Garages keep asking us for a flex disc for a common rear-drive saloon: the flexible coupling between gearbox and propeller shaft. The old ones crack, and owners want a replacement that keeps the car as quiet as it was. I'd like to make 30,000 a year. Cost matters, but we sell in the middle of the market, not at the bottom. A mechanic should be able to swap it as one unit, with no loose pieces and no greasing.

The car fixes the fit. There are two three-arm flanges on a 100 mm bolt circle, staggered by 60 degrees, with their faces 33 mm apart. Each arm has an 18 H8 counterbore, 4 mm deep, round an M12 class 10.9 bolt (ISO 4014) tightened to 40 to 60 kN. There's open room between the arms for the other flange's bolts. A 36 mm pilot runs through the middle and mustn't touch. The whole thing has to swing inside 165 mm and weigh no more than 1.4 kg. It sees 260 N m from the engine in direct gear, 1,000 N m in first, and overrun the other way, at up to 6,500 rpm. It runs at 1 degree all day and 3 degrees briefly, with 1.5 mm of end float each way. Make the first degree of twist soft in both directions, to swallow idle rattle, but keep wind-up under 5 degrees at full torque. Expect -40 to 90 C, water and road grit.

We're a rubber and driveline parts firm with moulding presses, a toolroom and an assembly shop. Our suppliers cast, forge, machine, press, sinter, cold form, weld and mould plastics, and we can buy textiles, heat treatment and coatings.

## Design

**What the car asks of each bolt**

Three bolts share each flange. At 1,000 N m each carries 1,000 / (3 x 0.050) = 6.7 kN round the bolt circle; at 260 N m it is 1.7 kN. Bolt preload must reach the flange through steel, because rubber would creep and the joint would loosen. At 1 degree an arm moves 50 x sin 1° = 0.9 mm along the axis, and at 3 degrees 2.6 mm, shared between the two flanges.

**1. Let cords pull and rubber bend**

- A plain rubber disc is the simplest layout. Neighbouring bolt stations pull on each other with 1,000 / (3 x 0.0435) = 7.7 kN. Over a rubber section of about 27 x 50 mm that is 5.7 MPa, and soft rubber would stretch to more than twice its length.
- A pack of thin steel discs carries the torque and the angle, but it is stiff in twist and passes on the rattle.
- I choose fibre loops round neighbouring stations, buried in rubber. Three spans pull in drive and the other three on overrun.

**2. Put the softness inside each station**

Loops laid straight round the bolt sleeves would save pieces, but they tighten at once, with no soft first degree. So each loop goes round a steel bushing, and the bolt sleeve sits inside that in its own rubber cushion.

**3. Balance the loops about the middle plane**

- Two equal 11 mm loops side by side on a bushing would each pull 5.5 mm off the middle. That is 7.7 kN x 5.5 mm = 42 N m tipping every bushing.
- Instead, one span has an 11 mm wide pack at mid-thickness. The next has two 5.5 mm packs, one above and one below it.
- All are 4 mm thick. The wide pack's two runs see 7.7 kN / 88 mm² = 87 MPa. The narrow packs, which lose a 1.1 mm bevel, see 90 MPa.
- Packs 6 mm thick would come within 20.1 mm of the axis. With 1 mm of cover, the hole would leave only about 1 mm round the pilot.
- At 6,500 rpm a bushing with its rubber and steel backing weighs about 70 g and pulls outward with some 1.6 kN. The closed loops help to hold it.

**4. Soft first, then firm, equally both ways**

- A curved void 0.8 mm wide lies before and behind each sleeve. Two webs, about 5 mm thick at their middles, work in shear until a void shuts. Two cushions in series give 2 x 0.8 / 50 rad = 1.8 degrees of soft twist.
- After that, 1.9 mm of rubber lining carries the load, so steel doesn't strike steel. I estimate 1.3 mm of total movement at full torque, still to be tested.
- Each cushion has a 3 mm rib beside its washers. With the sleeve central, washer and rib would overlap by 1 mm. Setting the sleeve 2.5 mm away from the rib gives 1.5 mm clear.
- That offset leaves 5 mm more room on one side. Filled with rubber, the pad there would be 6.9 mm thick and far softer, yet the washer has only 0.7 mm left after the void shuts. A steel backing fills the space, so both directions meet equal pads.

**5. A bushing that stays round**

The bushing is 34.8 mm outside, 30.4 mm inside and 25 mm long, in 42CrMo4, which must be quenched and tempered to yield near 900 MPa. I estimate about 550 MPa of bending in its wall, which mild steel would not survive. A mild steel wall thick enough to compensate, about 3.6 mm, would add some 150 g of steel per disc. It would also halve the 2.7 mm between sleeve and wall, where the void and linings must fit.

**6. Carry 60 kN past the rubber**

- One sleeve design serves both flanges, turned over alternately. Its 17.95 mm spigot enters the counterbore by 3.5 mm.
- At a friction coefficient of 0.15, 40 kN of preload holds 6 kN. The spigot takes the rest of the side load, which is up to 7.7 kN because the loops also pull inward.
- A 22 mm collar supports the washer under the flange: 60 kN / 111 mm² = 540 MPa. The plain 20 mm sleeve would leave 45 mm² and 1,300 MPa, which would crush the seat.
- At the other end the sleeve stands 0.5 mm proud of its washer, so the bolt's head or nut bears on the sleeve itself.

**7. Keep the loops on and the skin whole**

- A 0.4 mm spring steel ring at each bushing end stops the packs sliding off. Its two lobes shield them from the neighbouring stations. Facing lobes stand 5.6 mm apart, so they can pass when the shafts run at an angle.
- The body is 27 mm thick, a rounded hexagon 149 mm over the corners, with a 42 mm hole. Blind slits 2 mm deep between the stations relieve the skin where it flexes. Solid rubber stays beneath them.
- Body and cushions are natural rubber, for its fatigue strength and its flexibility in the cold.

**How each piece is made at 30,000 discs a year**

- **Body:** rubber injected round the finished skeleton. The mould parts square to the axis and shuts on the cushions' rims.
- **Cushion:** rubber injected between bushing, backing and sleeve. The void cores pull along the axis, so they must pass the collar.
- **Bushing:** turned from quenched and tempered 35 x 2.5 mm tube, which leaves only a skim.
- **Backing:** pressed and sintered, since one constant section suits a die.
- **Sleeve:** cold formed in 23MnB4, knurled and hardened. Only the spigot is ground.
- **Washer:** stamped from C45, hardened and zinc plated.
- **Support ring:** stamped from hard strip, with straight bends.
- **Packs:** fibre cord (insulation winding) wound under tension on two pins.

Cord, tube, strip and bonding agent are bought in. The flange bolts and nuts are the car's.

**Building from the inside out**

1. Prime the steel that rubber will touch.
2. Mould each cushion between its bushing, backing and sleeve.
3. Stand six on a fixture, spigots alternately up and down, with all offsets clockwise.
4. Press on the lower rings. Lay three narrow packs, three wide ones, then three narrow ones. Press on the upper rings.
5. Mould the body round it all and trim.
6. Press on the twelve washers. They come last because they overhang the cushions and would block the mould.
7. Check hole positions, balance and twist.

**Check against the brief**

- **Flanges, counterbores and bolts:** met for fit. Bolt circle 100 mm, washer faces 33 mm apart, bores 12.2 mm. The full 60 kN of preload is to be tested.
- **36 mm pilot:** met. The hole is 41.6 mm at its mould seam. That leaves 2.8 mm all round, of which 3 degrees takes at most 0.7 mm.
- **165 mm swing:** met, 149.4 mm over the seam.
- **1.4 kg:** met, about 1.2 kg.
- **One unit, no grease:** met. Everything is bonded or pressed together.
- **Soft first degree:** the voids give 1.8 degrees each way; the feel and the car's quietness are to be tested.
- **Under 5 degrees of wind-up:** to be tested. The cushions account for about 3 degrees, before any stretch in packs and body.
- **260 and 1,000 N m, overrun and 6,500 rpm:** to be tested, once a cord is chosen that stands 90 MPa in fatigue.
- **End float:** opening by 1.5 mm takes 0.75 mm of the 2 mm that each washer has. That is met at 1 degree, which adds 0.4 mm, but 3 degrees adds 1.3 mm, just too much. Closing moves each sleeve 0.75 mm the other way, where its washer has 1 mm, so even 1 degree as well is too much. A wide flange arm touches the low rib sooner, after 0.5 mm. Thinner washers and lower cushion faces must widen both gaps, and the low rib must drop, before both ways are tested.
- **Angle:** to be tested. One degree moves each arm about 0.4 mm. Three degrees moves it 1.3 mm, past the 1 mm inward gap, so that gap must grow, or body and packs must give the rest.
- **-40 to 90 C, water and grit:** to be tested, with a rubber compound chosen to resist ageing at 90 C.
- **Cost and 30,000 a year:** not costed. Bought parts need quotes, and press time must be worked out for 180,000 cushions.

Weak spots still open:

- At full torque the washers are only about 0.2 mm from the ribs, so an overload reaches them. If the pads squeeze further than estimated, the washers must be shorter.
- In first gear the webs may pass the tension at which rubber starts to tear inside. Their stress must be worked out and, if too high, the voids shortened. First samples need a pulsating torque test.
- The bolt head presses on 68 mm² of sleeve at about 890 MPa, close to yield. The sleeve's hardness must be set to bear it.
- Cover is 1.1 mm over the cords at the centre hole and 0.9 mm over the rings under the pocket grooves. At the grooves' inner corners it is only about 0.1 mm over the bushings' chamfers, where rust could start first. The grooves must be shallower or the chamfers larger.
- Oil swells natural rubber. The buyer must say whether any reaches the disc.

design.py (build123d, millimetres) builds the pieces and their assembly, and ends with product, the parts list, where each made piece names the folder of its shop programs. Its other words: bodies: what moves as one, the first standing still; joins: how the copies of a body hold; joints: a tree, each at 0 in the pose drawn; stops: copies that meet at the end of a range; order: each copy with the way it comes from, and how far; show: about six seconds of the product at work; stands: false if it is held, hung or bolted down; mounted: what a wall, door or bench holds; spins: how it spins; flexes: a piece that bends as the hinge; part_of: the larger machine; yearly: how many are made in a year; spec: the ratings, loads, sizes and flows of such a product; turn: leaves its place by turning; tolerances: datums, sizes and fits that matter, by piece.

FILE: design.py
"""Driveshaft flex disc: six cushioned bolt sleeves in a cord-reinforced rubber body."""
from math import asin, cos, degrees, radians, sin

from build123d import *


# Bolt pattern: PCD 100, for two three-arm flanges
BOLTS = 6
BOLT_CIRCLE = 100
PITCH = 360 / BOLTS
OFFSET = 2.5  # each sleeve lies clockwise of its bushing's centre, away from the ribs
RIB_HEADING = 83  # from the radial line
LAG = degrees(asin(OFFSET * sin(radians(RIB_HEADING)) / (BOLT_CIRCLE / 2)))
SPAN = BOLT_CIRCLE / 2 * cos(radians(LAG)) + OFFSET * cos(radians(RIB_HEADING))  # bushing to axis, and to the next

# Body
BODY_D = 149
BODY_FLATS = 143
BODY_T = 27
CORNER_R = 30
EDGE_R = 1.5
CENTRE_D = 42
SEAM_H = 0.2
SEAM_W = 0.6
SEAM_DROP = 1.6
GROOVE_D = 38
GROOVE_DEPTH = 1.2
SLIT_AT = 46.5
SLIT_L = 18.5
SLIT_W = 1.4
SLIT_DEPTH = 2  # blind, so that solid rubber lies between the rings
SLIT_END_D = 3
SLIT_FLOOR_R = 0.5
MOUTH_R = 0.4
LUG_AT = 16.7  # the lugs bridge the groove and lap onto the cushion's faces
LUG_L = 5
LUG_W = 4.2
LUG_H = 1.3  # above the body's face
LUG_R = 1
LUG_ANGLE = 72

# Cord packs: the two narrow ones of a span equal one wide one
PACK_T = 4
PACK_BEVEL = 1.1  # the narrow packs' outer edge beds into the rings' bends
WIDE_W = 11
NARROW_W = WIDE_W / 2
STACK_TOP = WIDE_W / 2 + NARROW_W

# Bushing: plain tube, skimmed from 35 x 2.5 and wholly covered by rubber
BUSH_D = 34.8
BUSH_BORE = 30.4
BUSH_L = 25
BUSH_CHAMFER = 0.8

# Backing: a crescent that fills the bushing's wide side, so that drive and overrun meet equal pads
BACKING_L = 23
BACKING_ANGLE = 150
BACKING_R = 0.6
PIN_TIP_D = 1.2  # a pin of each mould half holds it
PIN_ROOT_D = 2.4
PIN_L = 4
PIN_DEPTH = 1

# Cushion: rubber of 70 Shore A covers the bushing's ends, and rises in a rib beside each washer
RIM_D = 34
RIB_W = 3
RIB_R = 0.4
RIB_ANGLE = 132
LOW_RIB_END = 16  # just behind the washer's face; it gives if the flange floats onto it
HIGH_RIB_END = -18
STEP_H = 0.5  # at both ends of the high rib
STEP_ANGLE = 18
NICK_ANGLE = 38
NICK_DEPTH = 0.3
LINING = 1.1  # on the sleeve: the voids' cores just pass its collar
VOID_W = 0.8  # one before and one behind the sleeve, lined with rubber; two webs in shear lie between
VOID_ANGLE = 120
VOID_END_D = 1.8

# Support ring
RING_T = 0.4
RING_D = BUSH_D + 2 * PACK_T
GUIDE_D = BUSH_D + 0.2
TOOTH_D = BUSH_D - 0.1  # the teeth bite on the bushing
TEETH = 6
NOTCH_D = 3
NOTCH_ANGLE = 9  # to each side of a tooth
LOBE_W = 16
LOBE_H = 9
LOBE_BEND_R = 4 * RING_T
LOBE_ROOT = RING_D / 2 - PACK_BEVEL  # the lobes lie close to the packs
LOBE_CORNER_R = 1
LOBE_HEADINGS = (180 - PITCH, 180 + PITCH)  # toward the two neighbours

# Washer: hardened, since the bolt's preload passes through it to the sleeve's collar
WASHER_L = 30
WASHER_W = 26
WASHER_T = 2
WASHER_END_R = RIM_D / 2 - RIB_W - 0.2  # nests in the rib
WASHER_CORNER_R = 8
WASHER_BORE = 18.1
WASHER_BORE_LIMITS = [-0.08, 0.05]  # hardened and plated, it passes the spigot and grips the knurl
WASHER_CHAMFER = 0.2  # coined lead-in, toward the shoulder

# Sleeve, measured from the body's middle plane
BORE = 12.2  # for an ISO 4014 M12 bolt
BORE_CHAMFER = 0.8  # at the flush end: clears the fillet under that bolt's head, 13.7 across at most
SPIGOT_D = 17.95  # for the flange's 18 H8 counterbore
SPIGOT_H = 3.5
SPIGOT_END = 20
SLEEVE_L = 38.5
SLEEVE_D = 20
COLLAR_D = 22  # behind the spigot's washer
COLLAR_H = 1
SEAT_D = WASHER_BORE + 0.1  # press fit; a fine knurl on it takes up the punched bore's scatter
KNURL_RISE = 0.15  # over its crests the seat is up to so much larger, and never smaller
KNURL_D = SEAT_D + KNURL_RISE  # the moulds' pockets pass it
SEAT_SETBACK = 0.3  # the seat ends below the washer's face, clear of the flange
SHOULDER_R = 0.2
FLUSH_H = 0.5  # the bolt's head or nut bears on the sleeve itself
SLEEVE_CHAMFER = 0.5
FLUSH_END = SPIGOT_END - SLEEVE_L
SPIGOT_SHOULDER = SPIGOT_END - SPIGOT_H - WASHER_T
FLUSH_SHOULDER = FLUSH_END + FLUSH_H + WASHER_T
SPIGOT_ROOT = SPIGOT_END - SPIGOT_H - SEAT_SETBACK

# Twist: either way a void shuts and its rubber lining carries the drive; forward the washers then touch the ribs
PAD_SQUEEZE = 0.5  # at full torque
TO_RIB = degrees(((RIM_D - WASHER_L) / 2 - RIB_W + OFFSET) / (BOLT_CIRCLE / 2))
TO_WALL = -degrees((VOID_W + PAD_SQUEEZE) / (BOLT_CIRCLE / 2))

# End float: each way until a washer lands on the cushion's face
FLOAT_IN = 1
FLOAT_OUT = 2
SPIGOT_FACE = SPIGOT_SHOULDER - FLOAT_IN
FLUSH_FACE = FLUSH_SHOULDER + FLOAT_OUT

# Places in the body; the underside is built like the top
FLIP = Rot(180, 0, 0)
WAY_UP = [Rot() if k % 2 else FLIP for k in range(BOLTS)]
STATIONS = [Rot(0, 0, k * PITCH) * Pos(SPAN, 0) for k in range(BOLTS)]
SPANS = [at * Rot(0, 0, LOBE_HEADINGS[0]) * Pos(SPAN / 2, 0) for at in STATIONS]
BUSHINGS = [at * Rot(0, 0, RIB_HEADING) * way for at, way in zip(STATIONS, WAY_UP)]
WIDE_PACKS = SPANS[1::2]
NARROW_PACKS = [at * side * Pos(0, 0, (WIDE_W + NARROW_W) / 2) for side in (FLIP, Rot()) for at in SPANS[0::2]]
RINGS = [at * side * Pos(0, 0, -STACK_TOP - RING_T) for side in (Rot(), FLIP) for at in STATIONS]
SLEEVES = [at * Pos(-OFFSET, 0) * Rot(0, 0, 90) for at in BUSHINGS]  # the washers point at the ribs
WASHERS = [at * seat for seat in (Pos(0, 0, SPIGOT_SHOULDER), Pos(0, 0, FLUSH_SHOULDER) * FLIP) for at in SLEEVES]


def make_bushing():
    with BuildPart() as bushing:
        with BuildSketch():
            Circle(BUSH_D / 2)
            Circle(BUSH_BORE / 2, mode=Mode.SUBTRACT)
        extrude(amount=BUSH_L / 2, both=True)
        chamfer(bushing.edges().filter_by(GeomType.CIRCLE), BUSH_CHAMFER)
    return bushing.part


def mould_pins():
    """The two pins that hold the backing against the bushing's wall while the cushion is moulded."""
    with BuildPart() as pins:
        with Locations((BUSH_BORE / 2 - OFFSET, 0, (BACKING_L + PIN_L) / 2 - PIN_DEPTH)):
            Cone(PIN_TIP_D / 2, PIN_ROOT_D / 2, PIN_L)
        mirror(about=Plane.XY)
    return pins.part


def make_backing():
    """It lies on the +x side of the bushing's bore."""
    pins = mould_pins()
    with BuildPart() as backing:
        with BuildSketch(Plane.XZ.rotated((0, 0, -BACKING_ANGLE / 2))):
            Rectangle(BUSH_BORE / 2, BACKING_L, align=(Align.MIN, Align.CENTER))
        revolve(revolution_arc=BACKING_ANGLE)
        with Locations((-2 * OFFSET, 0)):  # its hollow mirrors the bore about the sleeve
            Hole(BUSH_BORE / 2)
        fillet([edge for edge in backing.edges().filter_by(Axis.Z) if abs(edge.center().Y) > OFFSET], BACKING_R)
        add(pins, mode=Mode.SUBTRACT)
    return backing.part


def cord_pack(width):
    """An oval winding round two neighbouring bushings."""
    with BuildPart() as pack:
        with BuildSketch():
            SlotCenterToCenter(SPAN, BUSH_D + 2 * PACK_T)
            SlotCenterToCenter(SPAN, BUSH_D, mode=Mode.SUBTRACT)
        extrude(amount=width / 2, both=True)
    return pack.part


def make_wide_pack():
    return cord_pack(WIDE_W)


def make_narrow_pack():
    winding = cord_pack(NARROW_W)
    with BuildPart() as pack:
        add(winding)
        chamfer(pack.faces().sort_by(Axis.Z)[-1].outer_wire().edges(), PACK_BEVEL)
    return pack.part


def make_support_ring():
    """It lies on z = 0, lobes up."""
    with BuildPart() as ring:
        with BuildSketch():
            Circle(RING_D / 2)
            for heading in LOBE_HEADINGS:
                with PolarLocations(LOBE_ROOT, 1, heading):
                    Rectangle(LOBE_ROOT, LOBE_W, align=(Align.MAX, Align.CENTER))
                    Rectangle(LOBE_ROOT, LOBE_W, align=(Align.MIN, Align.CENTER), mode=Mode.SUBTRACT)
            Circle(TOOTH_D / 2, mode=Mode.SUBTRACT)
            for angle in (-NOTCH_ANGLE, NOTCH_ANGLE):
                with PolarLocations(BUSH_D / 2, TEETH, angle):
                    Circle(NOTCH_D / 2, mode=Mode.SUBTRACT)
        extrude(amount=RING_T)
        # Guide edges stand back between the teeth
        with PolarLocations(0, TEETH, NOTCH_ANGLE):
            Cylinder(GUIDE_D / 2, RING_T, 360 / TEETH - 2 * NOTCH_ANGLE, align=None, mode=Mode.SUBTRACT)
        # Hard strip takes straight bends only, so the lobes are flat
        for heading in LOBE_HEADINGS:
            root = Plane.YZ.rotated((0, 0, heading)).offset(LOBE_ROOT)
            bend_top = RING_T + LOBE_BEND_R
            with BuildSketch(root):
                Rectangle(LOBE_W, RING_T, align=(Align.CENTER, Align.MIN))
            revolve(axis=Axis(root.origin + (0, 0, bend_top), -root.x_dir), revolution_arc=90)
            with BuildSketch(root.offset(LOBE_BEND_R)) as lobe:
                with Locations((0, bend_top)):
                    Rectangle(LOBE_W, LOBE_H - bend_top, align=(Align.CENTER, Align.MIN))
                fillet(lobe.vertices().group_by(Axis.Y)[-1], LOBE_CORNER_R)
            extrude(amount=RING_T)
    return ring.part


def make_sleeve(seat_d=SEAT_D):
    """The spigot points up."""
    collar = SPIGOT_SHOULDER - COLLAR_H
    with BuildPart() as sleeve:
        with BuildSketch(Plane.XZ) as section:
            Polygon((BORE / 2, FLUSH_END), (seat_d / 2, FLUSH_END), (seat_d / 2, FLUSH_SHOULDER),
                    (SLEEVE_D / 2, FLUSH_SHOULDER), (SLEEVE_D / 2, collar - (COLLAR_D - SLEEVE_D) / 2),
                    (COLLAR_D / 2, collar), (COLLAR_D / 2, SPIGOT_SHOULDER), (seat_d / 2, SPIGOT_SHOULDER),
                    (seat_d / 2, SPIGOT_ROOT), (SPIGOT_D / 2, SPIGOT_ROOT),
                    (SPIGOT_D / 2, SPIGOT_END), (BORE / 2, SPIGOT_END), align=None)
            chamfer(section.vertices().group_by(Axis.Y)[-1], SLEEVE_CHAMFER)
            for corner, size in enumerate((BORE_CHAMFER, SLEEVE_CHAMFER)):  # the flush end, inside and outside
                chamfer(section.vertices().group_by(Axis.Y)[0].sort_by(Axis.X)[corner], size)
            shoulders = section.vertices().filter_by_position(Axis.Y, FLUSH_SHOULDER, SPIGOT_SHOULDER)
            fillet(shoulders.group_by(Axis.X)[0], SHOULDER_R)
        revolve()
    return sleeve.part


def make_washer():
    with BuildPart() as washer:
        with BuildSketch() as outline:
            SlotOverall(WASHER_L, 2 * WASHER_END_R, rotation=90)
            Rectangle(WASHER_W, 2 * WASHER_L, mode=Mode.INTERSECT)
            fillet(outline.edges().filter_by(GeomType.LINE).vertices(), WASHER_CORNER_R)
            Circle(WASHER_BORE / 2, mode=Mode.SUBTRACT)
        extrude(amount=WASHER_T)
        chamfer(washer.faces().sort_by(Axis.Z)[0].inner_wires().edges(), WASHER_CHAMFER)
    return washer.part


def cushion_inserts():
    """What stands in the cushion's mould."""
    return [make_bushing(), make_backing(), Pos(-OFFSET, 0) * make_sleeve(KNURL_D)]


def cushion_outside():
    """The cushion's faces and ribs. The ribs face +x, the low one up."""
    half = RIB_ANGLE / 2
    with BuildPart() as cushion:
        with BuildSketch(Plane.XY.offset(FLUSH_FACE)):
            Circle(RIM_D / 2)
            with Locations((-OFFSET, 0)):
                Circle(SLEEVE_D / 2, mode=Mode.SUBTRACT)
        extrude(amount=SPIGOT_FACE - FLUSH_FACE)
        # The ribs, then the high one's two steps
        for start, arc, step in ((-half, RIB_ANGLE, 0), (-half, STEP_ANGLE, STEP_H), (half - STEP_ANGLE, STEP_ANGLE, STEP_H)):
            with BuildSketch(Plane.XZ.rotated((0, 0, start))), Locations((RIM_D / 2, LOW_RIB_END)):
                Rectangle(RIB_W, LOW_RIB_END - HIGH_RIB_END + step, align=Align.MAX)
            revolve(revolution_arc=arc)
        arcs = cushion.edges().filter_by(GeomType.CIRCLE).group_by(Axis.Z)
        fillet(arcs[0] + arcs[1] + arcs[-1], RIB_R)  # steps, high rib, low rib
        # Two mould lines cross each rib
        for angle in (-NICK_ANGLE, NICK_ANGLE):
            with BuildSketch(Plane.YZ.rotated((0, 0, angle))), Locations((0, LOW_RIB_END), (0, HIGH_RIB_END)):
                RegularPolygon(NICK_DEPTH, 4)
            extrude(amount=RIM_D, mode=Mode.SUBTRACT)
    return cushion.part


def make_cushion():
    """Moulded between bushing, backing and sleeve, and bonded to them."""
    outside, inserts, pins = cushion_outside(), cushion_inserts(), mould_pins()
    void_path = CenterArc((0, 0), (SLEEVE_D + VOID_W) / 2 + LINING, -VOID_ANGLE / 2, VOID_ANGLE)
    with BuildPart() as cushion:
        add(outside)
        # Two voids, whose round ends keep the webs from tearing
        with BuildSketch(Pos(-OFFSET, 0, FLUSH_FACE)), PolarLocations(0, 2):
            SlotArc(void_path, VOID_W)
            with PolarLocations((SLEEVE_D + VOID_END_D) / 2 + LINING, 2, -VOID_ANGLE / 2, VOID_ANGLE, endpoint=True):
                Circle(VOID_END_D / 2)
        extrude(amount=SPIGOT_FACE - FLUSH_FACE, mode=Mode.SUBTRACT)
        add([*inserts, pins], mode=Mode.SUBTRACT)
    return cushion.part


def skeleton():
    """The cushioned bushings, cord packs and support rings, as they lie in the body."""
    kinds = [(make_bushing() + cushion_outside(), BUSHINGS), (make_support_ring(), RINGS),
             (make_wide_pack(), WIDE_PACKS), (make_narrow_pack(), NARROW_PACKS)]
    return [at * piece for piece, places in kinds for at in places]


def body_outside():
    """The body as its mould shapes it."""
    with BuildPart() as body:
        with BuildSketch() as outline:
            RegularPolygon(BODY_FLATS / 2, BOLTS, major_radius=False)
            Circle(BODY_D / 2, mode=Mode.INTERSECT)
            fillet(outline.edges().filter_by(GeomType.LINE).vertices(), CORNER_R)
            Circle(CENTRE_D / 2, mode=Mode.SUBTRACT)
        extrude(amount=BODY_T / 2)
        fillet(body.edges().group_by(Axis.Z)[-1], EDGE_R)
        # Seams run round the rim below its edge, and round the middle of the centre hole
        with BuildSketch(Plane.XY.offset(BODY_T / 2 - SEAM_DROP)):
            add(Face(outline.face().outer_wire()))
            offset(amount=SEAM_H)
            Circle(BOLT_CIRCLE / 2, mode=Mode.SUBTRACT)
        extrude(amount=-SEAM_W)
        with BuildSketch():
            Circle(BOLT_CIRCLE / 2)
            Circle(CENTRE_D / 2 - SEAM_H, mode=Mode.SUBTRACT)
        extrude(amount=SEAM_W / 2)
        # Relief slits, with round ends and floors against tearing
        with BuildSketch(Plane.XY.offset(BODY_T / 2)):
            with PolarLocations(SLIT_AT, BOLTS, PITCH / 2):
                Rectangle(SLIT_L, SLIT_W)
                with GridLocations(SLIT_L, 0, 2, 1):
                    Circle(SLIT_END_D / 2)
        extrude(amount=-SLIT_DEPTH, mode=Mode.SUBTRACT)
        fillet(body.edges(Select.LAST).group_by(Axis.Z)[0], SLIT_FLOOR_R)
        # Pockets, each ringed by the groove where the mould shuts on the cushion
        with Locations((0, 0, BODY_T / 2)), Locations(STATIONS):
            CounterBoreHole(RIM_D / 2, GROOVE_D / 2, GROOVE_DEPTH)
        fillet(body.edges(Select.LAST).group_by(Axis.Z)[-1], MOUTH_R)
        # A lug at each end of each rib
        with BuildSketch(Plane.XY.offset(BODY_T / 2 - GROOVE_DEPTH)), Locations(STATIONS):
            with PolarLocations(LUG_AT, 2, RIB_HEADING - LUG_ANGLE, 2 * LUG_ANGLE, endpoint=True):
                RectangleRounded(LUG_L, LUG_W, LUG_R)
        extrude(amount=GROOVE_DEPTH + LUG_H)
        fillet(body.edges().group_by(Axis.Z)[-1], LUG_R / 2)
        mirror(about=Plane.XY)
    return body.part


def make_body():
    outside, inserts = body_outside(), skeleton()
    with BuildPart() as body:
        add(outside)
        add(inserts, mode=Mode.SUBTRACT)
    return body.part


if __name__ == "__main__":
    middle = Location((0, 0, SPIGOT_END))  # the lower spigots end at z = 0
    bushing, cushion, sleeve, washer = make_bushing(), make_cushion(), make_sleeve(), make_washer()
    backing, wide_pack, narrow_pack, ring = make_backing(), make_wide_pack(), make_narrow_pack(), make_support_ring()
    assembly = Compound(children=[
        middle * make_body(),  # Body-1
        *[middle * at * bushing for at in BUSHINGS],  # Bushing
        *[middle * at * backing for at in BUSHINGS],  # Backing
        *[middle * at * cushion for at in BUSHINGS],  # Cushion
        *[middle * at * sleeve for at in SLEEVES],  # Sleeve
        *[middle * at * wide_pack for at in WIDE_PACKS],  # Wide pack
        *[middle * at * narrow_pack for at in NARROW_PACKS],  # Narrow pack
        *[middle * at * ring for at in RINGS],  # Support ring
        *[middle * at * washer for at in WASHERS],  # Washer
    ])


def copies(piece, numbers, shift=0):
    return [f"{piece}-{n + shift}" for n in numbers]


def twist(numbers, angle):
    return {f"twist {n}.turn": angle for n in numbers}


def end_float(n):
    """How far sleeve n rises until its spigot's washer stops it, and until the other does."""
    return [FLOAT_IN, -FLOAT_OUT] if n in GEARBOX else [-FLOAT_IN, FLOAT_OUT]


ALL = range(1, BOLTS + 1)
GEARBOX, SHAFT = ALL[0::2], ALL[1::2]  # spigots down, spigots up
EMBEDDED = (copies("Bushing", ALL) + copies("Wide pack", ALL[:3]) + copies("Narrow pack", ALL)
            + copies("Support ring", ALL) + copies("Support ring", ALL, BOLTS))
ABOVE = {"from": [0, 0, 1], "travel": SLEEVE_L}
BELOW = {"from": [0, 0, -1], "travel": SLEEVE_L}
AXIS = {"at": [0, 0, SPIGOT_END], "axis": [0, 0, 1]}
TORQUE = 1000  # N m in first gear, shared by three sleeves

product = {
    "name": "Driveshaft flex disc",
    "part_of": "car driveshaft",
    "yearly": 30000,
    "pieces": {
        "Body": {"folder": "body", "material": "rubber NR", "finish": "black rubber"},
        "Bushing": {"folder": "bushing", "material": "alloy steel 42CrMo4", "finish": "black paint"},
        "Backing": {"folder": "backing", "material": "sintered steel", "finish": "black paint"},
        "Cushion": {"folder": "cushion", "material": "rubber NR", "finish": "black rubber"},
        "Sleeve": {"folder": "sleeve", "material": "bolt steel 23MnB4", "finish": "dark steel"},
        "Wide pack": {"folder": "wide_pack", "material": "insulation winding", "finish": "brown fabric"},
        "Narrow pack": {"folder": "narrow_pack", "material": "insulation winding", "finish": "brown fabric"},
        "Support ring": {"folder": "support_ring", "material": "spring steel", "finish": "black paint"},
        "Washer": {"folder": "washer", "material": "steel C45", "finish": "zinc steel"},
    },
    "bodies": {
        "disc": ["Body-1", *copies("Cushion", ALL), *copies("Backing", ALL), *EMBEDDED],
        **{f"sleeve {n}": [f"Sleeve-{n}", *copies("Washer", (n, n + BOLTS))] for n in ALL},
    },
    "joins": [
        *[[f"Cushion-{n}", f"{insert}-{n}", "overmould"] for n in ALL for insert in ("Bushing", "Backing", "Sleeve")],
        *[[f"Support ring-{n + end}", f"Bushing-{n}", "press"] for n in ALL for end in (0, BOLTS)],
        *[["Body-1", insert, "overmould"] for insert in EMBEDDED + copies("Cushion", ALL)],
        *[[f"Washer-{n + end}", f"Sleeve-{n}", "press"] for n in ALL for end in (0, BOLTS)],
    ],
    # The cushions shear rather than bend, and each flange moves its three sleeves together
    "joints": [{"name": f"twist {n}", "type": "turn-slide", "on": "disc", "moves": f"sleeve {n}", **AXIS,
                "range": {"turn": [TO_WALL, TO_RIB], "slide": sorted(end_float(n))}, "flexes": f"Cushion-{n}"}
               for n in ALL],
    "spins": AXIS,  # it is turned by the car's shafts, and doesn't spin freely
    "stands": False,  # bolted between two flanges
    "mounted": copies("Sleeve", ALL),
    "stops": [
        *[{"joint": f"twist {n}.turn", "at": angle, "between": [f"{piece}-{n}", f"Cushion-{n}"]}
          for n in ALL for piece, angle in (("Washer", TO_RIB), ("Sleeve", TO_WALL))],
        *[{"joint": f"twist {n}.slide", "at": way, "between": [f"Washer-{n + end}", f"Cushion-{n}"]}
          for n in ALL for end, way in zip((0, BOLTS), end_float(n))],
    ],
    "order": [
        *[{"group": f"bush {n}", "steps": [{"put": [f"Bushing-{n}"]}, {"put": [f"Backing-{n}"], **ABOVE},
                                           {"put": [f"Sleeve-{n}"], **ABOVE}, {"put": [f"Cushion-{n}"], **ABOVE}]} for n in ALL],
        *[{"put": [f"@bush {n}"], **ABOVE} for n in ALL],
        {"put": copies("Support ring", ALL), **BELOW},
        {"put": copies("Narrow pack", ALL[:3]), **ABOVE},
        {"put": copies("Wide pack", ALL[:3]), **ABOVE},
        {"put": copies("Narrow pack", ALL[3:]), **ABOVE},
        {"put": copies("Support ring", ALL, BOLTS), **ABOVE},
        {"put": ["Body-1"], **ABOVE},
        {"put": copies("Washer", SHAFT) + copies("Washer", GEARBOX, BOLTS), **ABOVE},
        {"put": copies("Washer", GEARBOX) + copies("Washer", SHAFT, BOLTS), **BELOW},
    ],
    "show": [
        {"move": twist(GEARBOX, TO_RIB) | twist(SHAFT, TO_WALL), "seconds": 1},  # the drive is taken up
        {"move": {"spin": 360}, "seconds": 3, "steady": True},
        {"move": twist(GEARBOX, TO_WALL) | twist(SHAFT, TO_RIB), "seconds": 1},  # overrun
        {"move": twist(ALL, 0), "seconds": 1},
    ],
    "tolerances": {
        "Sleeve": {"features": [{"at": [SEAT_D / 2, 0, z], "size": [0, KNURL_RISE]}
                                for z in (SPIGOT_SHOULDER + WASHER_T / 2, FLUSH_SHOULDER - WASHER_T / 2)]},
        "Washer": {"features": [{"at": [0, 0, WASHER_T / 2], "size": WASHER_BORE_LIMITS}]},
    },
    "spec": {
        "size": [BODY_D, BODY_FLATS, 2 * SPIGOT_END],
        "grams": 1200,
        "mates": [[sleeve, face] for sleeve in copies("Sleeve", (GEARBOX[0], SHAFT[0]))
                  for face in (f"PCD {BOLT_CIRCLE}", f"spigot {SPIGOT_D:.0f}", f"bolt bore {BORE:.0f}")],
        "loads": [{"joint": f"twist {n}.turn", "newton_metres": TORQUE / len(GEARBOX)} for n in ALL],
    },
}
